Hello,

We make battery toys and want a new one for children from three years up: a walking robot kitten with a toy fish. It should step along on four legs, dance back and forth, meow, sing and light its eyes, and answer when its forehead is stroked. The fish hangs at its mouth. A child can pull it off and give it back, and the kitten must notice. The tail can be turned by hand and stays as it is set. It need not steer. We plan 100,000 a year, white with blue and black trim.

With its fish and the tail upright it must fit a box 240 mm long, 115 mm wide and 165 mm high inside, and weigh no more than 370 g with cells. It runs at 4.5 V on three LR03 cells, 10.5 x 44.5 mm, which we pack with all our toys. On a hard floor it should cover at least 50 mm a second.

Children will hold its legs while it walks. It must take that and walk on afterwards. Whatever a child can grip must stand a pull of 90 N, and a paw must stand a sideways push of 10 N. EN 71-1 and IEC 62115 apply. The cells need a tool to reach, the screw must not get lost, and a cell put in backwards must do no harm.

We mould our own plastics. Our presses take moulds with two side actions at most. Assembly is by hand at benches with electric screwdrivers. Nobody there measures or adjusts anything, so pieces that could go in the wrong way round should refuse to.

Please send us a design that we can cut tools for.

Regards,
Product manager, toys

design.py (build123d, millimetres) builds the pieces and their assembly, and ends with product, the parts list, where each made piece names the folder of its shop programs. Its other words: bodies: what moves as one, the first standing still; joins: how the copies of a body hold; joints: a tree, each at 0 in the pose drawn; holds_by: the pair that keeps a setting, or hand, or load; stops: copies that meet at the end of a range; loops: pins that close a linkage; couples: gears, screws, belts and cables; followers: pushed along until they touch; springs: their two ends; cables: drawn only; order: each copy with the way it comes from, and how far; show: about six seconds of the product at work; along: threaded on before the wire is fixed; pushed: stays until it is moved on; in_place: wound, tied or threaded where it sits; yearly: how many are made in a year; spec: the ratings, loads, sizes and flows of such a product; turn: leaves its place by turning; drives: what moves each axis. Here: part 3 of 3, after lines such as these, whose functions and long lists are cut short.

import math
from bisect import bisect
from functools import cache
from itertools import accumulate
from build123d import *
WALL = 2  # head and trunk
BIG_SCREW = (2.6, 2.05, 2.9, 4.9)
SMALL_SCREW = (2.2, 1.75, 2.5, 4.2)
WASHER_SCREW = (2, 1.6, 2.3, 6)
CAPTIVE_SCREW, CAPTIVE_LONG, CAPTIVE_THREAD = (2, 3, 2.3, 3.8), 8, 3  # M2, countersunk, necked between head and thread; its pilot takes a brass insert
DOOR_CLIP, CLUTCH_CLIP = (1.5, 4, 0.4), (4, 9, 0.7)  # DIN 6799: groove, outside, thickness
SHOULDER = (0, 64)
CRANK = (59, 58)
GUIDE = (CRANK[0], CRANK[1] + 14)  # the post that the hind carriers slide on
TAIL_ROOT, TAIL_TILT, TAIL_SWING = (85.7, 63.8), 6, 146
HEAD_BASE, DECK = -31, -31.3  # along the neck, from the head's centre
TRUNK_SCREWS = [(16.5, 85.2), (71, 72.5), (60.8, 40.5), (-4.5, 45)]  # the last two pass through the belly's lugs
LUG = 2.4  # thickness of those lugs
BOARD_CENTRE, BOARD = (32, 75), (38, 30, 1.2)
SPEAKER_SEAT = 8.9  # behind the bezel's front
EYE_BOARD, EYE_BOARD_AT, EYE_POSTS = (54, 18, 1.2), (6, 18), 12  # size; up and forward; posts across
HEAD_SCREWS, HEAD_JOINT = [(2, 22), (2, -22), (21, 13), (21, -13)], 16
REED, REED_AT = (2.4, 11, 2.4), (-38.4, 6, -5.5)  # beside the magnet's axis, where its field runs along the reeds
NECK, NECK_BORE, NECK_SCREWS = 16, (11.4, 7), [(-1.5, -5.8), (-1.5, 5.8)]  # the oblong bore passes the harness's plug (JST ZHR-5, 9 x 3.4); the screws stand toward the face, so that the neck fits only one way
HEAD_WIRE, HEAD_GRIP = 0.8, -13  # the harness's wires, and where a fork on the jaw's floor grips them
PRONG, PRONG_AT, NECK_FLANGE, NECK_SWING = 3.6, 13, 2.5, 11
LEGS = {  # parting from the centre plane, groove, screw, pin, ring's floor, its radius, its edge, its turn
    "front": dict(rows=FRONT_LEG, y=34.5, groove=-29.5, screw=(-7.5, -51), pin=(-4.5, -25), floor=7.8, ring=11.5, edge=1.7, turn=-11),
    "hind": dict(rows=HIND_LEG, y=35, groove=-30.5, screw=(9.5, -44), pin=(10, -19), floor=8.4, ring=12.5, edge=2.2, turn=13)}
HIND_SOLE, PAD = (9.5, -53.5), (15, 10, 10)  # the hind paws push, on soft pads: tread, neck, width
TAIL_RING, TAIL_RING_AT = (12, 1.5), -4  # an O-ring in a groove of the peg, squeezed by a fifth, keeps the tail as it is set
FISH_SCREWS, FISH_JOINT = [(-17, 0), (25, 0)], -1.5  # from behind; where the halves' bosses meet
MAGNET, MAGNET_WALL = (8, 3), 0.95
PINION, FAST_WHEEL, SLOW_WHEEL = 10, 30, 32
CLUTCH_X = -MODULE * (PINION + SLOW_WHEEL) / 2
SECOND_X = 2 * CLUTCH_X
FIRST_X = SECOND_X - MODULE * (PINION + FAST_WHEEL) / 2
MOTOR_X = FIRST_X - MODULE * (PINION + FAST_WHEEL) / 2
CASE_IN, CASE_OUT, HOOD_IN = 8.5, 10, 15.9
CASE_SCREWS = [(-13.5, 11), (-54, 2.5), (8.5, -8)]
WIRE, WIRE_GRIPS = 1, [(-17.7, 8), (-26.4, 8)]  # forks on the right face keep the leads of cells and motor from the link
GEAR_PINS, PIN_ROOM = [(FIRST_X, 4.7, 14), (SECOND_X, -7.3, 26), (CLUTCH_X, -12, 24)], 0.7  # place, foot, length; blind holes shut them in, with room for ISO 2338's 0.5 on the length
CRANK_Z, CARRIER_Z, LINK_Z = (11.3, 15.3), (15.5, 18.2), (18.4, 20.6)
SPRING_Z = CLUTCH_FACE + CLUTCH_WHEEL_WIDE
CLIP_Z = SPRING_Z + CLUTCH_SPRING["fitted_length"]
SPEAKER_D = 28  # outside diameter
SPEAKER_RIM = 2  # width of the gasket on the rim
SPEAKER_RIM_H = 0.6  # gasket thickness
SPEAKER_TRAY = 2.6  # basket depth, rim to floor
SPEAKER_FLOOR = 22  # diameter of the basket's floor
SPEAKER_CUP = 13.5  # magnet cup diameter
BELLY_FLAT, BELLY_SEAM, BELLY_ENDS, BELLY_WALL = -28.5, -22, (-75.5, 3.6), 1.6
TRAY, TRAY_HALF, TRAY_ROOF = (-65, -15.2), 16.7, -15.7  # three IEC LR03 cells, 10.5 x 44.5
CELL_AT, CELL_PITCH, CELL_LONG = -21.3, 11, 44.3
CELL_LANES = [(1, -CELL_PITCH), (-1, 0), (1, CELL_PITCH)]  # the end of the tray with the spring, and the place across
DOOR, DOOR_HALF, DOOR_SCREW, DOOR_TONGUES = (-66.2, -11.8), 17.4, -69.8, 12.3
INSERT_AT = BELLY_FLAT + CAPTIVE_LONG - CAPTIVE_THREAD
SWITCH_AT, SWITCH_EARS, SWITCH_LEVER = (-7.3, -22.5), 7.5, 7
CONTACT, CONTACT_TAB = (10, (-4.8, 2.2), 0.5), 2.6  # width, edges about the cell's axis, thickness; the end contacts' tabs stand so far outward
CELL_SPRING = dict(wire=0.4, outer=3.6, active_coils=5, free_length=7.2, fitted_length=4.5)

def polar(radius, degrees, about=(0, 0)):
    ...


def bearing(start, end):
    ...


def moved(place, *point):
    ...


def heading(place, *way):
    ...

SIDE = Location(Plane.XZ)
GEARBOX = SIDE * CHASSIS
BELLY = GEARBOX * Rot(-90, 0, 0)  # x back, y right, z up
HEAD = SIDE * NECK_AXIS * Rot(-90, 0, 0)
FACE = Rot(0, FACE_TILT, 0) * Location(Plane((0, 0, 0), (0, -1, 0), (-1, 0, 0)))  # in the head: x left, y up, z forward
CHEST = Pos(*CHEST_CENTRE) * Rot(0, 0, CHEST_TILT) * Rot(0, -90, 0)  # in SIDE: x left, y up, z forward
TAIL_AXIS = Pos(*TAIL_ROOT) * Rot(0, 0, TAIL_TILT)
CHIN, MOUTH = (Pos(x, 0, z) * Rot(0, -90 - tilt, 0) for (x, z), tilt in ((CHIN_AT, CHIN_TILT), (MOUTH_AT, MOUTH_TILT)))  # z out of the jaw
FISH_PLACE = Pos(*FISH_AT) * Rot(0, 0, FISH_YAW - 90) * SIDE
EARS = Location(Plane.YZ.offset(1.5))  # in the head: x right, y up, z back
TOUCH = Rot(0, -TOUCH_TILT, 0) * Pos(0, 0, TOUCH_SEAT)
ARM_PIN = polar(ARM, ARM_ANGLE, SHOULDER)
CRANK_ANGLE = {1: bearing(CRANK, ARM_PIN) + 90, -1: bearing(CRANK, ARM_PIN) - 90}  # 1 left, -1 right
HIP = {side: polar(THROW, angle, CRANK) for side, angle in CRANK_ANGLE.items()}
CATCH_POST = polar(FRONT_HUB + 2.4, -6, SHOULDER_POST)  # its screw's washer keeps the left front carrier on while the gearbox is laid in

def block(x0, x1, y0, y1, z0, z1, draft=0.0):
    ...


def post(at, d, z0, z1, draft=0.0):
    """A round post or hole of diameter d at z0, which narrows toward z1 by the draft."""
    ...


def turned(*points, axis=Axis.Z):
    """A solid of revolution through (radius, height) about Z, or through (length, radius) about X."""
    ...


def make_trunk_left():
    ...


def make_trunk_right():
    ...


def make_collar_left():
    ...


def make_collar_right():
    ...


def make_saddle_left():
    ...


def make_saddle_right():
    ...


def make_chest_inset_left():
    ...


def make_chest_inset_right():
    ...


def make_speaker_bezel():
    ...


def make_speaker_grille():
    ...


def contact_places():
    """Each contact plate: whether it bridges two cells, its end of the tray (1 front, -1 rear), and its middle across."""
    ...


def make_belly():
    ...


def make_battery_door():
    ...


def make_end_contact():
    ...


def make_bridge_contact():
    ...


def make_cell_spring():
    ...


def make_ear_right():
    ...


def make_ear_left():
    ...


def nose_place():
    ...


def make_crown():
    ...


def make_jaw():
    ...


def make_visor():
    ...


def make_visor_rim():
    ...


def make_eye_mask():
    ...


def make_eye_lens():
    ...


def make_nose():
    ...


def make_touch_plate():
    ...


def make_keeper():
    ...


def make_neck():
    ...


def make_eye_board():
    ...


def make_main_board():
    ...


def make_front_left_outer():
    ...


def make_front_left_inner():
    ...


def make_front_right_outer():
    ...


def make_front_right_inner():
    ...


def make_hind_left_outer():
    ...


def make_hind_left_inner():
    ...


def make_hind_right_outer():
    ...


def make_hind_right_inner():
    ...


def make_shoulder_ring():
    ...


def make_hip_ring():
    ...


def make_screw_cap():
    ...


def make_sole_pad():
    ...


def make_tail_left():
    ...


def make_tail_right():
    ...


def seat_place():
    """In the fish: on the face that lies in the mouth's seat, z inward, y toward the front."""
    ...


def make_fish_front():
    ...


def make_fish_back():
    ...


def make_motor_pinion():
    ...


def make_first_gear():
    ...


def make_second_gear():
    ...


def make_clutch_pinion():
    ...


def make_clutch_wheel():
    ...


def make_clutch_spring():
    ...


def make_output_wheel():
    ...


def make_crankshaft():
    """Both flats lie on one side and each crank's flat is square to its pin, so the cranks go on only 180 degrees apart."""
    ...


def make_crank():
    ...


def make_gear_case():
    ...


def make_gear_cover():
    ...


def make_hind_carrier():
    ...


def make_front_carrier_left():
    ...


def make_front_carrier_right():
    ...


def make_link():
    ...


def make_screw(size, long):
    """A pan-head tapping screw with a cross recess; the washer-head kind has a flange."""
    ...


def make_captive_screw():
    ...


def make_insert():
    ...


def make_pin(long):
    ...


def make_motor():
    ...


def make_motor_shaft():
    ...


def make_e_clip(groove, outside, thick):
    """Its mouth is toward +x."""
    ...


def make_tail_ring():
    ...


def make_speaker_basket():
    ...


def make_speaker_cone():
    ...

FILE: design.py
def make_speaker_gasket():
    with BuildPart() as gasket:
        Cylinder(SPEAKER_D / 2, SPEAKER_RIM_H, align=(Align.CENTER, Align.CENTER, Align.MAX))
        Cylinder(SPEAKER_D / 2 - SPEAKER_RIM, SPEAKER_RIM_H, align=(Align.CENTER, Align.CENTER, Align.MAX), mode=Mode.SUBTRACT)
    return gasket.part


def make_speaker_terminals():
    wide = (SPEAKER_FLOOR - SPEAKER_CUP) / 2 - 0.6
    with BuildPart() as terminals:
        with Locations((0, -(SPEAKER_FLOOR + SPEAKER_CUP) / 4, -SPEAKER_TRAY - 0.5)):
            Box(SPEAKER_CUP * 0.38, wide, 0.6, align=(Align.CENTER, Align.CENTER, Align.MAX))
        with Locations((-SPEAKER_CUP * 0.1, -(SPEAKER_FLOOR + SPEAKER_CUP) / 4, -SPEAKER_TRAY - 1.1), (SPEAKER_CUP * 0.1, -(SPEAKER_FLOOR + SPEAKER_CUP) / 4, -SPEAKER_TRAY - 1.1)):
            Cylinder(min(wide, SPEAKER_CUP * 0.2) * 0.4, 0.2, align=(Align.CENTER, Align.CENTER, Align.MAX))  # solder
    return terminals.part


def make_switch_body():
    with BuildPart() as switch:
        add([block(-2.9, 2.9, -9.8, 9.8, 0, 0.4), block(-2.9, 2.9, -5.3, 5.3, 0, 5.4), *(block(-0.75, 0.75, y - 0.2, y + 0.2, 5.4, 8) for y in (-3, 0, 3))])
        add([block(-1.55, 1.55, -3, 3, -1, 2), *(post((0, y), 2.4, -1, 1) for y in (-SWITCH_EARS, SWITCH_EARS))], mode=Mode.SUBTRACT)
    return switch.part


def make_switch_lever():
    return block(-1.5, 1.5, -3, 0, -SWITCH_LEVER, 1.95)


def make_cell():
    return turned((0, 0), (4.75, 0), (5.15, 0.5), (5.15, 42.6), (4.75, 43.1), (1.85, 43.1), (1.85, CELL_LONG), (0, CELL_LONG))


def make_magnet():
    with BuildPart() as magnet:
        add(post((0, 0), MAGNET[0], 0, MAGNET[1]))
        chamfer(magnet.edges().filter_by(GeomType.CIRCLE), 0.15)
    return magnet.part


def make_reed_switch():
    wide, long, high = REED
    with BuildPart() as reed:
        add(block(-wide / 2, wide / 2, -long / 2, long / 2, 0, high))
        with Locations(Location((0, 0, high / 2), (90, 0, 0))):
            Cylinder(0.25, long + 4)
    return reed.part


# ---------------------------------------------------------------- where the copies stand
def on_side(side):
    """Turns a piece that is drawn on the left about its own y axis, for the right."""
    return Rot(0, 0 if side > 0 else 180, 0)


def leg_place(which, side):
    pivot, swing = (SHOULDER, 0) if which == "front" else (HIP[side], bearing(HIP[side], GUIDE) - 90)
    return SIDE * Pos(*pivot) * Rot(0, 0, swing)


def shell_place(which, side):
    return leg_place(which, side) * Pos(0, 0, side * LEGS[which]["y"])


def ring_place(which, side):
    return shell_place(which, side) * Rot(0, 0, LEGS[which]["turn"]) * on_side(side) * Pos(0, 0, LEGS[which]["floor"])


def contact_place(way, y):
    return BELLY * Pos(TRAY[way < 0], y, CELL_AT) * Location(Plane((0, 0, 0), (0, way, 0), (way, 0, 0)))


EVERY_LEG = [(which, side) for which in LEGS for side in (1, -1)]
SPEAKER = SIDE * CHEST * Pos(0, 0, -SPEAKER_SEAT)
MAIN_BOARD_PLACE = Pos(BOARD_CENTRE[0], 0, BOARD_CENTRE[1])
EYE_BOARD_PLACE = HEAD * FACE * Pos(0, EYE_BOARD_AT[0], EYE_BOARD_AT[1] - EYE_BOARD[2])
SWITCH = BELLY * Pos(SWITCH_AT[0], 0, SWITCH_AT[1])
REED_PLACE = HEAD * Pos(*REED_AT)
DOOR_FASTENER = BELLY * Pos(DOOR_SCREW, 0, BELLY_FLAT)

if __name__ == "__main__":
    big, small, short, washer = make_screw(BIG_SCREW, 10), make_screw(SMALL_SCREW, 6.5), make_screw(SMALL_SCREW, 5), make_screw(WASHER_SCREW, 5)
    crank, link, hind_carrier, pad, cap, cell, cell_spring = make_crank(), make_link(), make_hind_carrier(), make_sole_pad(), make_screw_cap(), make_cell(), make_cell_spring()
    shoulder_ring, hip_ring, bridge, end_contact = make_shoulder_ring(), make_hip_ring(), make_bridge_contact(), make_end_contact()
    motor_place, over = GEARBOX * Pos(MOTOR_X, 0, CASE_IN) * Rot(0, 0, 90), Rot(180, 0, 0)
    assembly = Compound(children=[
        SIDE * make_trunk_right(),  # Trunk right-1
        SIDE * make_trunk_left(),  # Trunk left-1
        *[SIDE * Pos(*p, -WALL - z) * over * big for p, z in zip(TRUNK_SCREWS, (0, 0, LUG / 2, LUG / 2))],  # Trunk screw
        SIDE * make_collar_left(),  # Collar left-1
        SIDE * make_collar_right(),  # Collar right-1
        SIDE * make_saddle_left(),  # Saddle left-1
        SIDE * make_saddle_right(),  # Saddle right-1
        SIDE * CHEST * make_chest_inset_left(),  # Chest inset left-1
        SIDE * CHEST * make_chest_inset_right(),  # Chest inset right-1
        SIDE * CHEST * make_speaker_bezel(),  # Speaker bezel-1
        SIDE * CHEST * make_speaker_grille(),  # Speaker grille-1
        SPEAKER * make_speaker_basket(),  # Speaker-1
        SPEAKER * make_speaker_cone(),  # Speaker cone-1
        SPEAKER * make_speaker_gasket(),  # Speaker gasket-1
        SPEAKER * make_speaker_terminals(),  # Speaker terminals-1
        MAIN_BOARD_PLACE * make_main_board(),  # Main board-1
        BELLY * make_belly(),  # Belly-1
        BELLY * make_battery_door(),  # Battery door-1
        DOOR_FASTENER * over * make_captive_screw(),  # Door screw-1
        DOOR_FASTENER * Pos(0, 0, BELLY_WALL + 0.05) * make_e_clip(*DOOR_CLIP),  # Door clip-1
        BELLY * Pos(DOOR_SCREW, 0, INSERT_AT) * over * make_insert(),  # Door insert-1
        *[contact_place(way, y) * bridge for _, way, y in contact_places()[:2]],  # Bridge contact
        *[contact_place(way, y) * end_contact for _, way, y in contact_places()[2:]],  # End contact
        *[contact_place(way, y) * Pos(0, 0, CONTACT[2]) * cell_spring for way, y in CELL_LANES],  # Cell spring
        *[contact_place(way, y) * Pos(0, 0, CONTACT[2] + CELL_SPRING["fitted_length"]) * cell for way, y in CELL_LANES],  # Cell
        SWITCH * make_switch_body(),  # Switch-1
        SWITCH * make_switch_lever(),  # Switch lever-1
        *[SWITCH * Pos(0, y, 0.4) * short for y in (-SWITCH_EARS, SWITCH_EARS)],  # Switch screw
        GEARBOX * make_gear_case(),  # Gear case-1
        GEARBOX * make_gear_cover(),  # Gear cover-1
        *[GEARBOX * Pos(*p, CASE_OUT) * small for p in CASE_SCREWS],  # Case screw
        motor_place * make_motor(),  # Motor-1
        motor_place * make_motor_shaft(),  # Motor shaft-1
        GEARBOX * Pos(MOTOR_X, 0) * make_motor_pinion(),  # Motor pinion-1
        *[GEARBOX * Pos(x, 0, foot) * make_pin(long) for x, foot, long in GEAR_PINS[:1]],  # Short gear pin
        *[GEARBOX * Pos(x, 0, foot) * make_pin(long) for x, foot, long in GEAR_PINS[1:2]],  # Long gear pin
        *[GEARBOX * Pos(x, 0, foot) * make_pin(long) for x, foot, long in GEAR_PINS[2:]],  # Gear pin
        GEARBOX * Pos(FIRST_X, 0) * make_first_gear(),  # First gear-1
        GEARBOX * Pos(SECOND_X, 0) * make_second_gear(),  # Second gear-1
        GEARBOX * Pos(CLUTCH_X, 0) * make_clutch_pinion(),  # Clutch pinion-1
        GEARBOX * Pos(CLUTCH_X, 0) * make_clutch_wheel(),  # Clutch wheel-1
        GEARBOX * Pos(CLUTCH_X, 0, SPRING_Z) * make_clutch_spring(),  # Clutch spring-1
        GEARBOX * Pos(CLUTCH_X, 0, CLIP_Z) * make_e_clip(*CLUTCH_CLIP),  # Clutch clip-1
        GEARBOX * make_output_wheel(),  # Output wheel-1
        SIDE * Pos(*CRANK) * Rot(0, 0, CRANK_ANGLE[1]) * make_crankshaft(),  # Crankshaft-1
        *[SIDE * Pos(*CRANK) * Rot(0, 0, CRANK_ANGLE[side]) * Rot(90 - 90 * side, 0, 0) * crank for side in (1, -1)],  # Crank
        *[leg_place("hind", side) * on_side(side) * hind_carrier for side in (1, -1)],  # Hind carrier
        *[SIDE * Pos(*GUIDE) * on_side(side) * Pos(0, 0, CARRIER_Z[1] + 0.2) * washer for side in (1, -1)],  # Guide screw
        leg_place("front", 1) * make_front_carrier_left(),  # Front carrier left-1
        GEARBOX * Pos(*CATCH_POST, CARRIER_Z[1] + 0.2) * washer,  # Shoulder screw-1
        leg_place("front", -1) * make_front_carrier_right(),  # Front carrier right-1
        *[SIDE * Pos(*HIP[side]) * Rot(90 - 90 * side, 0, 0) * Rot(0, 0, side * bearing(HIP[side], ARM_PIN)) * Pos(0, 0, LINK_Z[0]) * link for side in (1, -1)],  # Link
        *[SIDE * Pos(*ARM_PIN) * on_side(side) * Pos(0, 0, LINK_Z[1] + 0.1) * washer for side in (1, -1)],  # Link screw
        shell_place("front", 1) * make_front_left_outer(),  # Front left outer-1
        shell_place("front", 1) * make_front_left_inner(),  # Front left inner-1
        shell_place("front", -1) * make_front_right_outer(),  # Front right outer-1
        shell_place("front", -1) * make_front_right_inner(),  # Front right inner-1
        shell_place("hind", 1) * make_hind_left_outer(),  # Hind left outer-1
        shell_place("hind", 1) * make_hind_left_inner(),  # Hind left inner-1
        shell_place("hind", -1) * make_hind_right_outer(),  # Hind right outer-1
        shell_place("hind", -1) * make_hind_right_inner(),  # Hind right inner-1
        *[shell_place("hind", side) * Pos(*HIND_SOLE) * pad for side in (1, -1)],  # Sole pad
        *[shell_place(which, side) * Pos(*LEGS[which]["screw"]) * on_side(-side) * Pos(0, 0, 1.6) * small for which, side in EVERY_LEG],  # Paw screw
        *[shell_place(which, side) * on_side(side) * Pos(0, 0, 1.8) * big for which, side in EVERY_LEG],  # Leg screw

        *[ring_place("front", side) * shoulder_ring for side in (1, -1)],  # Shoulder ring
        *[ring_place("hind", side) * hip_ring for side in (1, -1)],  # Hip ring
        *[ring_place(which, side) * Pos(0, 0, 1) * cap for which, side in EVERY_LEG],  # Screw cap
        SIDE * TAIL_AXIS * make_tail_left(),  # Tail left-1
        SIDE * TAIL_AXIS * make_tail_right(),  # Tail right-1
        SIDE * TAIL_AXIS * Pos(TAIL_RING_AT, 0) * Rot(0, 90, 0) * make_tail_ring(),  # Tail ring-1
        HEAD * make_neck(),  # Neck-1
        *[HEAD * Pos(*p, HEAD_BASE + WALL) * small for p in NECK_SCREWS],  # Neck screw
        HEAD * make_jaw(),  # Jaw-1
        HEAD * make_crown(),  # Crown-1
        *[HEAD * Pos(*p, HEAD_JOINT - WALL) * over * small for p in HEAD_SCREWS],  # Head screw
        HEAD * EARS * make_ear_left(),  # Ear left-1
        HEAD * EARS * make_ear_right(),  # Ear right-1
        HEAD * FACE * make_visor(),  # Visor-1
        HEAD * FACE * make_visor_rim(),  # Visor rim-1
        HEAD * FACE * nose_place() * make_nose(),  # Nose-1
        HEAD * FACE * make_eye_mask(),  # Eye mask-1
        HEAD * FACE * make_eye_lens(),  # Eye lens-1
        EYE_BOARD_PLACE * make_eye_board(),  # Eye board-1
        *[EYE_BOARD_PLACE * Pos(x, 0) * over * small for x in (-EYE_POSTS, EYE_POSTS)],  # Eye screw
        HEAD * TOUCH * over * make_touch_plate(),  # Touch plate-1
        MOUTH * over * make_keeper(),  # Keeper-1
        REED_PLACE * make_reed_switch(),  # Reed switch-1
        FISH_PLACE * make_fish_front(),  # Fish front-1
        FISH_PLACE * make_fish_back(),  # Fish back-1
        *[FISH_PLACE * Pos(*p, FISH_JOINT - 1.6) * over * small for p in FISH_SCREWS],  # Fish screw
        FISH_PLACE * seat_place() * Pos(0, 0, MAGNET_WALL) * make_magnet(),  # Fish magnet-1
    ])


WHITE, BLUE, BLACK, NATURAL = "#f4f2f4 plastic", "#1288b4 plastic", "#101012 plastic", "#ece8dc plastic"
LEFT, RIGHT = (0, -1, 0), (0, 1, 0)
NECK_UP, NECK_DOWN, FORWARD, BACKWARD = heading(HEAD, 0, 0, 1), heading(HEAD, 0, 0, -1), heading(HEAD * FACE, 0, 0, 1), heading(HEAD * FACE, 0, 0, -1)
BELLY_UP, BELLY_DOWN, CHEST_IN = heading(BELLY, 0, 0, 1), heading(BELLY, 0, 0, -1), heading(SPEAKER, 0, 0, -1)
SIDES = {1: ("left", 1, LEFT, RIGHT), -1: ("right", 2, RIGHT, LEFT)}  # name, number of its copies, outward, inward
LEG_NAMES = [(f"{which.title()} {SIDES[side][0]}", k + 1, f"{'Shoulder' if which == 'front' else 'Hip'} ring-{SIDES[side][1]}",
              f"Front carrier {SIDES[side][0]}-1" if which == "front" else f"Hind carrier-{SIDES[side][1]}", side) for k, (which, side) in enumerate(EVERY_LEG)]


def made(material, finish, *names, **more):
    return {name: {"folder": name.lower().replace(" ", "_"), "material": material, "finish": finish, **more} for name in names}


def bought(what, *names, **more):
    return {name: {"bought": what, **more} for name in names}


def copies(name, count):
    return [f"{name}-{k + 1}" for k in range(count)]


def put(what, way=None, travel=30):
    return {"put": [what] if isinstance(what, str) else what, **({"from": way, "travel": travel} if way else {})}


def across(at, z=0):
    return moved(SIDE, *at, z)


def hinge(name, on, moves, at, axis=LEFT, **more):
    return {"name": name, "type": "hinge", "on": on, "moves": moves, "at": at, "axis": axis, **more}


def lead(colour, d, *points):
    """A wire through (body, point) pairs; it heads from the point before to the point after."""
    ways = [(Vector(points[min(k + 1, len(points) - 1)][1]) - Vector(points[max(k - 1, 0)][1])).normalized() for k in range(len(points))]
    return {"d": d, "finish": f"{colour} plastic", "through": [[body, point, tuple(way)] for (body, point), way in zip(points, ways)]}


def along(body, place, *points):
    return [(body, moved(place, *p)) for p in points]


PH, ZH, SH = 2, 1.5, 1  # their pitches
BATTERY_PLUG, MOTOR_PLUG, SPEAKER_PLUG, HEAD_PLUG = (8.6, 5.6), (0, 6), (-15.2, 8), (-14.4, -2)
EYE_PLUG, REED_PLUG, TOUCH_PAD = (0, -4.4), (18.8, -4.4), (0, 6.5)


def side_entry(grip, plug, pitch, k):
    """Up through a fork on the gear case, and round the board's edge into a socket."""
    (x, z), bend = WIRE_GRIPS[grip], 3.6
    way = [(13.5, -5.4), *(polar(bend, a, (13, 0)) for a in (-45, 0, 45, 90)), (10.2, bend), (plug[1], bend)]
    return [*along("trunk", BELLY, *((x + k * WIRE / 2, CASE_OUT + 1.8, z + up) for up in (-2.5, 1.5))),
            *along("trunk", MAIN_BOARD_PLACE, *((plug[0] + k * pitch / 2, y, high) for y, high in way))]


def head_fork(k):
    """The harness lies in the jaw's fork two wires wide."""
    return [(HEAD_GRIP + x, (k % 2 - 0.5) * HEAD_WIRE, HEAD_BASE + WALL + 3.4 + k * HEAD_WIRE / 2) for x in (4, 0, -4)]


# Supply: three alkaline AAA cells, 4.5 V -> slide switch (2 A) -> J1 (2 A) -> resettable fuse for short circuits, which holds 0.75 A -> VBAT. It takes 0.45 A at play and 1.2 A at most.
#   VBAT: interlocked MOSFET bridge (4 A) with a shunt -> J2 (1 A) -> motor: 0.28 A running, 0.56 A as the clutch slips, 0.65 A stalled; the controller stops it after 0.3 s over 0.4 A.
#   VBAT: amplifier PAM8302 -> J3 (1 A) -> speaker, 0.47 A at its peaks.
#   5 V, 60 mA, stepped up from VBAT by TPS61322: by J4 the eye LEDs (40 mA) and the touch chip's own 3.3 V regulator.
#   3.3 V, 20 mA, from the 5 V by MCP1700: controller and sound flash.
#   J4 also brings the eye LEDs' drive out, and the touch chip's and the reed switch's signals back. The switch cuts everything.
CABLES = [
    lead("red", WIRE, *along("trunk", BELLY, (-12.4, 13.6, -13), (-9.2, 12.2, -13.1), (-7.5, 8.6, -13.4), (-7.3, 4.5, -13.4), (-7.3, 0, -14.7))),
    lead("red", WIRE, *along("trunk", BELLY, (-7.3, -3, -14.7), (-11, -1.5, -13.3), (-15, 1.5, -13.1), (-17, 7.5, -13.1), (-17.2, 11, -12), (-17.2, 12, -8), (-17.2, 11.8, -2)), *side_entry(0, BATTERY_PLUG, PH, 1)),
    lead("black", WIRE, *along("trunk", BELLY, (-67.8, -13.6, -13.2), (-64, -13.6, -12.6), (-58, -13.6, -13.3), (-30, -12.4, -13.3), (-21.5, -6, -13.1), (-18.8, 1.5, -13.1), (-18.3, 7.5, -13.1), (-18.3, 11, -12),
                               (-18.3, 12, -8), (-18.2, 11.8, -2)), *side_entry(0, BATTERY_PLUG, PH, -1)),
    lead("yellow", WIRE, *along("trunk", BELLY, (MOTOR_X, 19.2, -6.6), (-35, 19.7, -5.8), (-29.6, 17.6, -4), (-26.4, 13.3, 0)), *side_entry(1, MOTOR_PLUG, ZH, 1)),
    lead("blue", WIRE, *along("trunk", BELLY, (MOTOR_X, 19.2, 6.6), (-36.5, 19.6, 2), (-31.4, 18.8, -1.2), (-27.9, 14, 0.8)), *side_entry(1, MOTOR_PLUG, ZH, -1)),
    *(lead("white", 0.8, *along("trunk", SPEAKER, (-1.4 * k, -8.9, -3.9), (-1.4 * k - 1, -7, -8.5), (-5 - k * 0.6, 2, -9.5)),
           *along("trunk", Location(), (-10, 6 + k * 0.6, 61), (-6, 6.5 + k * 0.6, 69), (2, 7 + k * 0.6, 74.5)),
           *along("trunk", MAIN_BOARD_PLACE, (-22, SPEAKER_PLUG[1] + k * SH / 2, 2.5), (SPEAKER_PLUG[0], SPEAKER_PLUG[1] + k * SH / 2, 2.7))) for k in (1, -1)),
    *(lead(colour, HEAD_WIRE, *along("trunk", MAIN_BOARD_PLACE, (HEAD_PLUG[0], HEAD_PLUG[1] - k * ZH, 3), (-22, -1.5 - k * 1.2, 2.6)), *along("trunk", HEAD, (10, -k * 0.9, -41), (3.6, -k * 0.9, -40), (0.5, -k * 0.9, -35)),
           *along("head", HEAD, (-0.5, -k * 0.9, -29.5), (-4, -k * 0.5, -25.7 + k * 0.3), *head_fork(k), (-22.5, -k * 0.5, -21.5 + k * 0.2), (-26.5, -k * 1.2, -12)),
           *along("head", EYE_BOARD_PLACE, (k * ZH, -15, 3), (k * ZH, EYE_PLUG[1], 3)))
      for k, colour in zip(range(-2, 3), ("red", "black", "blue", "green", "yellow"))),
    lead("green", 0.8, *along("head", HEAD * TOUCH, (-5, 0, -0.3), (-6, 0, -5)), *along("head", EYE_BOARD_PLACE, (0, 12, 7), (0, 8, 5), (*TOUCH_PAD, 1.2))),
    *(lead("grey", 0.8, *along("head", REED_PLACE, (0, 7 * k, 1.2), (3.5, 7 * k - 1.5, 2 - k * 0.6), (10, -14 + 3 * k, 2 - k)),
           *along("head", EYE_BOARD_PLACE, (REED_PLUG[0] - k * ZH / 2, -12, 3), (REED_PLUG[0] - k * ZH / 2, REED_PLUG[1], 3))) for k in (1, -1)),
]

product = {
    "name": "Robot kitten with magnetic fish",
    "yearly": 100000,
    "pieces": {
        **made("ABS", WHITE, "Trunk left", "Trunk right", "Belly", "Battery door", "Crown", "Jaw", "Speaker grille", "Tail left", "Tail right", "Fish front", "Fish back", "Screw cap",
               *(f"{leg[0]} {half}" for leg in LEG_NAMES for half in ("outer", "inner"))),
        **made("ABS", WHITE, "Ear left", "Ear right", inside=BLUE),
        **made("ABS", BLUE, "Collar left", "Collar right", "Saddle left", "Saddle right", "Speaker bezel", "Visor rim", "Shoulder ring", "Hip ring"),  # moulded in blue for metallic paint
        **made("ABS", BLACK, "Chest inset left", "Chest inset right", "Nose", "Eye mask"),
        **made("ABS", "#c9c9c4 plastic", "Gear case", "Gear cover"),
        **made("PC", "black clear", "Visor"),
        **made("PC", "#46d2e6 plastic", "Eye lens"),  # milky, to spread the light
        **made("acetal (POM)", NATURAL, "Motor pinion", "First gear", "Second gear", "Clutch pinion", "Clutch wheel", "Output wheel", "Crank", "Hind carrier", "Front carrier left", "Front carrier right", "Link", "Neck"),
        **made("TPE", "light grey plastic", "Sole pad"),
        **made("cold-heading steel C10C", "nickel", "Crankshaft"),
        **made("spring steel", "steel", "Clutch spring"),
        **made("spring steel", "nickel", "Cell spring"),
        **made("steel DC01", "nickel", "Bridge contact", "End contact", set=True),
        **made("steel DC01", "nickel", "Keeper"),
        **made("copper", "copper", "Touch plate"),
        **made("FR4", "green", "Main board", "Eye board"),
        **bought("TAPPING 2.6x10", "Trunk screw", "Leg screw"),
        **bought("TAPPING 2.2x6.5", "Case screw", "Paw screw", "Neck screw", "Head screw", "Eye screw", "Fish screw"),
        **bought("TAPPING 2.2x5", "Switch screw"),
        **bought("countersunk captive screw M2 x 8, necked to 1.5, cross recess", "Door screw", material="steel", finish="zinc steel", grams=0.17,
                 threads=[{"male": True, "d": 2, "pitch": 0.4, "from": [0, 0, CAPTIVE_THREAD - CAPTIVE_LONG], "to": [0, 0, -CAPTIVE_LONG]}]),
        **bought("DIN6799 1.5", "Door clip"),
        **bought("INSERT M2x3", "Door insert"),
        **bought("washer-head tapping screw PWA 2 x 5, cross recess", "Guide screw", "Link screw", "Shoulder screw", material="steel", finish="zinc steel", grams=0.25,
                 threads=[{"male": True, "d": 2, "pitch": -0.8, "from": [0, 0, 0], "to": [0, 0, -5]}]),
        **bought("ISO2338 2x14", "Short gear pin"),
        **bought("ISO2338 2x26", "Long gear pin"),
        **bought("ISO2338 2x24", "Gear pin"),
        **bought("DIN6799 4", "Clutch clip"),
        **bought("small brushed DC motor 130, 6 V, 12500 rpm", "Motor", material="steel", finish="zinc steel", grams=16.6),
        **bought("small brushed DC motor 130, 6 V, 12500 rpm", "Motor shaft", material="steel", finish="steel", grams=0.27),
        **bought("small loudspeaker 28 x 5, 8 ohm, 0.5 W", "Speaker", material="zinc steel", finish="zinc steel", grams=5.2),
        **bought("small loudspeaker 28 x 5, 8 ohm, 0.5 W", "Speaker cone", material="paper or polyester film", finish="black", grams=0.16, flexible=True),
        **bought("small loudspeaker 28 x 5, 8 ohm, 0.5 W", "Speaker gasket", material="grey board", finish="grey", grams=0.08),
        **bought("small loudspeaker 28 x 5, 8 ohm, 0.5 W", "Speaker terminals", material="epoxy board with solder pads", finish="green", grams=0.03),
        **bought("slide switch SPDT with ears 15 apart, silver contacts, 2 A 12 V DC", "Switch", material="zinc steel", finish="zinc steel", grams=0.9),
        **bought("slide switch SPDT with ears 15 apart, silver contacts, 2 A 12 V DC", "Switch lever", material="pom", finish="black plastic", grams=0.08),
        **bought("moulded reed switch 11 x 2.4, normally open, 10 to 15 AT, 0.5 A", "Reed switch", material="plastic", finish="black plastic", grams=0.2),
        **bought("ORING 12x1.5", "Tail ring"),
        **bought("CELL AAA", "Cell"),
        **bought("MAGNET 8x3", "Fish magnet"),
    },
    "bodies": {
        "trunk": ["Trunk right-1"],
        "rotor": ["Motor shaft-1", "Motor pinion-1"],
        "first gear": ["First gear-1"],
        "second gear": ["Second gear-1"],
        "clutch": ["Clutch pinion-1", "Clutch wheel-1", "Clutch spring-1", "Clutch clip-1"],
        "crankshaft": ["Crankshaft-1", "Output wheel-1", "Crank-1", "Crank-2"],
        **{f"{leg.lower()} leg": [carrier, f"{leg} outer-1", f"{leg} inner-1", ornament, *(f"{name}-{k}" for name in ("Paw screw", "Leg screw", "Screw cap")), f"Link screw-{k}" if k < 3 else f"Sole pad-{k - 2}"]
           for leg, k, ornament, carrier, _ in LEG_NAMES},
        "left link": ["Link-1"],
        "right link": ["Link-2"],
        "head": ["Neck-1", "Jaw-1", "Crown-1", "Ear left-1", "Ear right-1", "Visor-1", "Visor rim-1", "Nose-1", "Eye mask-1", "Eye lens-1", "Eye board-1", "Touch plate-1", "Keeper-1", "Reed switch-1",
                 *copies("Neck screw", 2), *copies("Head screw", 4), *copies("Eye screw", 2), "Fish front-1", "Fish back-1", "Fish magnet-1", *copies("Fish screw", 2)],  # the fish pulls off by hand
        "tail": ["Tail left-1", "Tail right-1", "Tail ring-1"],
        "switch lever": ["Switch lever-1"],
    },
    "joins": [
        ["Motor pinion-1", "Motor shaft-1", "press"], ["Clutch clip-1", "Clutch pinion-1", "snap"], ["Door clip-1", "Door screw-1", "snap"], ["Door insert-1", "Belly-1", "press"],
        *([name, "Crankshaft-1", "press"] for name in ("Output wheel-1", "Crank-1", "Crank-2")),
        *([name, "Gear case-1", "press"] for name in ("Gear pin-1", "Long gear pin-1", "Short gear pin-1")),
        *([f"{plate} {side}-1", f"Trunk {side}-1", "glue"] for plate in ("Collar", "Saddle", "Chest inset") for side in ("left", "right")),
        ["Speaker bezel-1", "Trunk left-1", "glue"], ["Speaker grille-1", "Speaker bezel-1", "glue"], ["Speaker gasket-1", "Speaker grille-1", "glue"],
        *([name, "Belly-1", "stake"] for name in copies("Bridge contact", 2) + copies("End contact", 2)),
        ["Cell spring-1", "End contact-1", "solder"], ["Cell spring-2", "Bridge contact-2", "solder"], ["Cell spring-3", "Bridge contact-1", "solder"],
        *([ornament, f"{leg} outer-1", "snap"] for leg, _, ornament, _, _ in LEG_NAMES),  # for good: they are small parts
        *([f"Screw cap-{k}", ornament, "glue"] for _, k, ornament, _, _ in LEG_NAMES),
        *([name, "Crown-1", "glue"] for name in ("Ear left-1", "Ear right-1", "Visor rim-1", "Nose-1", "Eye mask-1", "Touch plate-1")),
        ["Visor-1", "Visor rim-1", "glue"], ["Eye lens-1", "Eye mask-1", "glue"], ["Keeper-1", "Jaw-1", "glue"], ["Reed switch-1", "Jaw-1", "glue"],
        ["Tail left-1", "Tail right-1", "glue"], ["Fish front-1", "Fish back-1", "glue"],  # solvent cement on lapped seams; the fish is screwed as well
        ["Fish magnet-1", "Fish back-1", "glue"], ["Fish magnet-1", "Keeper-1", "magnet"],  # 3.5 N through the fish's wall, thirty times its weight
    ],
    "joints": [
        hinge("crank", "trunk", "crankshaft", across(CRANK)),
        *(hinge(name, "trunk", name, moved(GEARBOX, x, 0)) for name, x in (("clutch", CLUTCH_X), ("second gear", SECOND_X), ("first gear", FIRST_X), ("rotor", MOTOR_X))),
        *(joint for side, (name, *_) in SIDES.items() for joint in (
            hinge(f"{name} hip", "crankshaft", f"hind {name} leg", across(HIP[side], side * 18)),
            hinge(f"{name} link", f"hind {name} leg", f"{name} link", across(HIP[side], side * 19.5)),
            hinge(f"{name} shoulder", "trunk", f"front {name} leg", across(SHOULDER, side * 18)))),
        hinge("neck", "trunk", "head", moved(HEAD, 0, 0, DECK - 1), NECK_UP, range=[-NECK_SWING, NECK_SWING]),
        hinge("tail", "trunk", "tail", moved(SIDE * TAIL_AXIS, -2, 0), heading(SIDE * TAIL_AXIS, 1, 0, 0), range=[-TAIL_SWING, TAIL_SWING], holds_by=["Tail ring-1", "Trunk right-1"]),  # by hand, until its tip meets the floor; lifted, it turns all round
        {"name": "switch", "type": "slide", "on": "trunk", "moves": "switch lever", "at": moved(SWITCH, 0, 0, 0), "axis": RIGHT, "range": [0, 3], "holds_by": ["Switch lever-1", "Switch-1"]},
    ],
    "stops": [{"joint": "neck", "at": NECK_SWING, "between": ["Neck-1", "Trunk right-1"]}, {"joint": "neck", "at": -NECK_SWING, "between": ["Neck-1", "Trunk left-1"]},
              *({"joint": "switch", "at": at, "between": ["Switch lever-1", "Switch-1"]} for at in (0, 3))],
    "loops": [loop for side, (name, *_) in SIDES.items() for loop in (
        {"between": [f"hind {name} leg", "trunk"], "type": "slot", "at": across(GUIDE, side * 17), "axis": LEFT, "along": heading(leg_place("hind", side), 0, 1, 0)},
        {"between": [f"{name} link", f"front {name} leg"], "at": across(ARM_PIN, side * 19.5), "axis": LEFT})],
    "couples": [{"follows": "clutch", "drive": "crank", "ratio": -SLOW_WHEEL / PINION, "between": ["Clutch pinion-1", "Output wheel-1"]},
                {"follows": "second gear", "drive": "clutch", "ratio": -SLOW_WHEEL / PINION, "between": ["Second gear-1", "Clutch wheel-1"]},
                {"follows": "first gear", "drive": "second gear", "ratio": -FAST_WHEEL / PINION, "between": ["First gear-1", "Second gear-1"]},
                {"follows": "rotor", "drive": "first gear", "ratio": -FAST_WHEEL / PINION, "between": ["Motor pinion-1", "First gear-1"]}],
    "followers": [{"joint": "neck", "between": ["Neck-1", "Front carrier left-1", "Front carrier right-1"], "pushed": True}],
    "springs": [{"copy": "Clutch spring-1", "from": ["clutch", moved(GEARBOX, CLUTCH_X, 0, SPRING_Z)], "to": ["clutch", moved(GEARBOX, CLUTCH_X, 0, CLIP_Z)]}],
    # 0.7 mN m through 92:1 at 65%; the clutch slips at the peak; 7400 rpm while it walks on 4.5 V, 46 mm a turn of the crank
    "drives": [{"joint": "crank", "by": ["Motor-1", "Motor shaft-1"], "rated": 0.042, "peak": 0.11, "speed": 480}],
    "cables": CABLES,
    "order": [
        {"group": "motor", "steps": [put(["Motor-1", "Motor shaft-1"]), put("Motor pinion-1", LEFT, 10)]},
        {"group": "clutch", "steps": [put("Clutch pinion-1"), *(put(name, LEFT, 14) for name in ("Clutch wheel-1", "Clutch spring-1")), put("Clutch clip-1", heading(GEARBOX, -1, 0, 0), 10)]},
        {"group": "shaft", "steps": [put("Crankshaft-1"), put("Output wheel-1", RIGHT, 16)]},
        {"group": "gearbox", "steps": [
            put("Gear case-1"), put(["Gear pin-1", "Long gear pin-1", "Short gear pin-1"], LEFT), put("Crank-2", RIGHT, 10),
            *(put(name, LEFT, 35) for name in ("@motor", "@shaft", "@clutch", "Second gear-1", "First gear-1", "Gear cover-1")),
            put(copies("Case screw", 3), LEFT, 15), *(put(name, LEFT, 25) for name in ("Crank-1", "Hind carrier-1", "Guide screw-1", "Front carrier left-1", "Shoulder screw-1", "Link-1", "Link screw-1")),
            *(put(name, RIGHT, 25) for name in ("Hind carrier-2", "Guide screw-2"))]},
        {"group": "eyes", "steps": [put("Eye mask-1"), put("Eye lens-1", BACKWARD), put("Eye board-1", BACKWARD, 15), put(copies("Eye screw", 2), BACKWARD, 12)]},
        {"group": "crown", "steps": [put("Crown-1"), put("Touch plate-1", NECK_DOWN, 50), {"put": ["@eyes"], "path": [heading(HEAD * FACE, 0, 0, -1.5), heading(HEAD, 0, 0, -45)]},
                                     *(put(name, FORWARD, 35) for name in ("Visor rim-1", "Visor-1", "Nose-1")),
                                     put(["Ear left-1", "Ear right-1"], NECK_UP, 35)]},
        {"group": "head", "steps": [put("Jaw-1"), put("Keeper-1", heading(MOUTH, 0, 0, 1), 5), put("Reed switch-1", NECK_UP, 20), put("Neck-1", NECK_DOWN, 10), put(copies("Neck screw", 2), NECK_UP, 55),
                                    put("@crown", NECK_UP, 25), put(copies("Head screw", 4), NECK_DOWN, 65)]},  # the harness's plug drops through the neck as the crown comes down
        {"group": "cell contact 1", "steps": [put("End contact-1"), put("Cell spring-1", heading(BELLY, 1, 0, 0), 8)]},
        {"group": "cell contact 2", "steps": [put("Bridge contact-2"), put("Cell spring-2", heading(BELLY, -1, 0, 0), 8)]},
        {"group": "cell contact 3", "steps": [put("Bridge contact-1"), put("Cell spring-3", heading(BELLY, 1, 0, 0), 8)]},
        {"group": "belly", "steps": [put("Belly-1"), *(put(name, BELLY_DOWN, 20) for name in ("Door insert-1", "@cell contact 1", "@cell contact 2", "@cell contact 3", "End contact-2")),
                                     put(["Switch-1", "Switch lever-1"], BELLY_UP, 25), put(copies("Switch screw", 2), BELLY_UP, 20)]},
        {"group": "door", "steps": [put("Battery door-1"), put("Door screw-1", BELLY_DOWN, 12), put("Door clip-1", heading(BELLY, -1, 0, 0), 6)]},
        {"group": "speaker", "steps": [put("Speaker bezel-1"), put("Speaker grille-1", CHEST_IN, 14), put(["Speaker-1", "Speaker cone-1", "Speaker gasket-1", "Speaker terminals-1"], CHEST_IN, 8)]},
        {"group": "tail", "steps": [put("Tail right-1"), put("Tail left-1", LEFT, 10), {"put": ["Tail ring-1"], "in_place": "opened"}]},  # the ring is stretched over the flange
        *({"group": leg.lower(), "steps": [put(f"{leg} outer-1"), *[put(f"Sole pad-{k - 2}", SIDES[side][3], 12)] * (k > 2), put(f"{leg} inner-1", SIDES[side][3], 15), put(f"Paw screw-{k}", SIDES[side][3], 22)]}
          for leg, k, _, _, side in LEG_NAMES),
        {"group": "fish", "steps": [put("Fish back-1"), *(put(name, heading(FISH_PLACE, 0, 0, 1), 16) for name in ("Fish magnet-1", "Fish front-1")), put(copies("Fish screw", 2), heading(FISH_PLACE, 0, 0, -1), 12)]},
        *({"group": f"{name} shell", "steps": [put(f"Trunk {name}-1"), put(f"Chest inset {name}-1", outward, 35), put([f"Collar {name}-1", f"Saddle {name}-1"], outward, 55)]} for name, _, outward, _ in SIDES.values()),
        *({"group": f"cap {k}", "steps": [put(ornament), put(f"Screw cap-{k}", SIDES[side][2], 8)]} for _, k, ornament, _, side in LEG_NAMES),
        put("@left shell"),  # it lies open side up: all goes in from above, the sockets face the hand that plugs them, and the screws follow without turning it over
        *(put(name, RIGHT, 80) for name in ("@belly", "@gearbox", "Main board-1", "@speaker", "@tail", "@head", "Front carrier right-1", "Link-2", "Link screw-2", "@right shell")),
        put(copies("Trunk screw", 4), RIGHT, 45),
        *(put(name, SIDES[side][2], 25) for leg, k, _, _, side in LEG_NAMES for name in (f"@{leg.lower()}", f"Leg screw-{k}", f"@cap {k}")),
        put(copies("Cell", 3), BELLY_DOWN, 16),
        {"put": ["@door"], "turn": {"at": moved(BELLY, DOOR[1], 0, BELLY_FLAT), "axis": LEFT, "angle": 8}, "path": [heading(BELLY, -1.5, 0, -0.15), heading(BELLY, 0, 0, -10)]},
        put("@fish", heading(MOUTH, 0, 0, 1), 15),
    ],
    "show": [{"light": True, "seconds": 0.5}, {"move": {"crank": 1080}, "seconds": 2.4, "steady": True}, {"move": {"crank": 810}, "seconds": 0.7},
             {"move": {"crank": 1170}, "seconds": 0.9}, {"move": {"crank": 1080}, "seconds": 0.4}, {"move": {"tail": 45}, "seconds": 0.6}, {"move": {"tail": 0}, "seconds": 0.6}],
    "spec": {"grams": 325, "volts": 4.5, "size": [215, 100, 150],
             "work": [{"drive": "crank", "by": "motor", "out": "left shoulder", "travel": 27, "newtons": 30, "rated": 42}]},
}
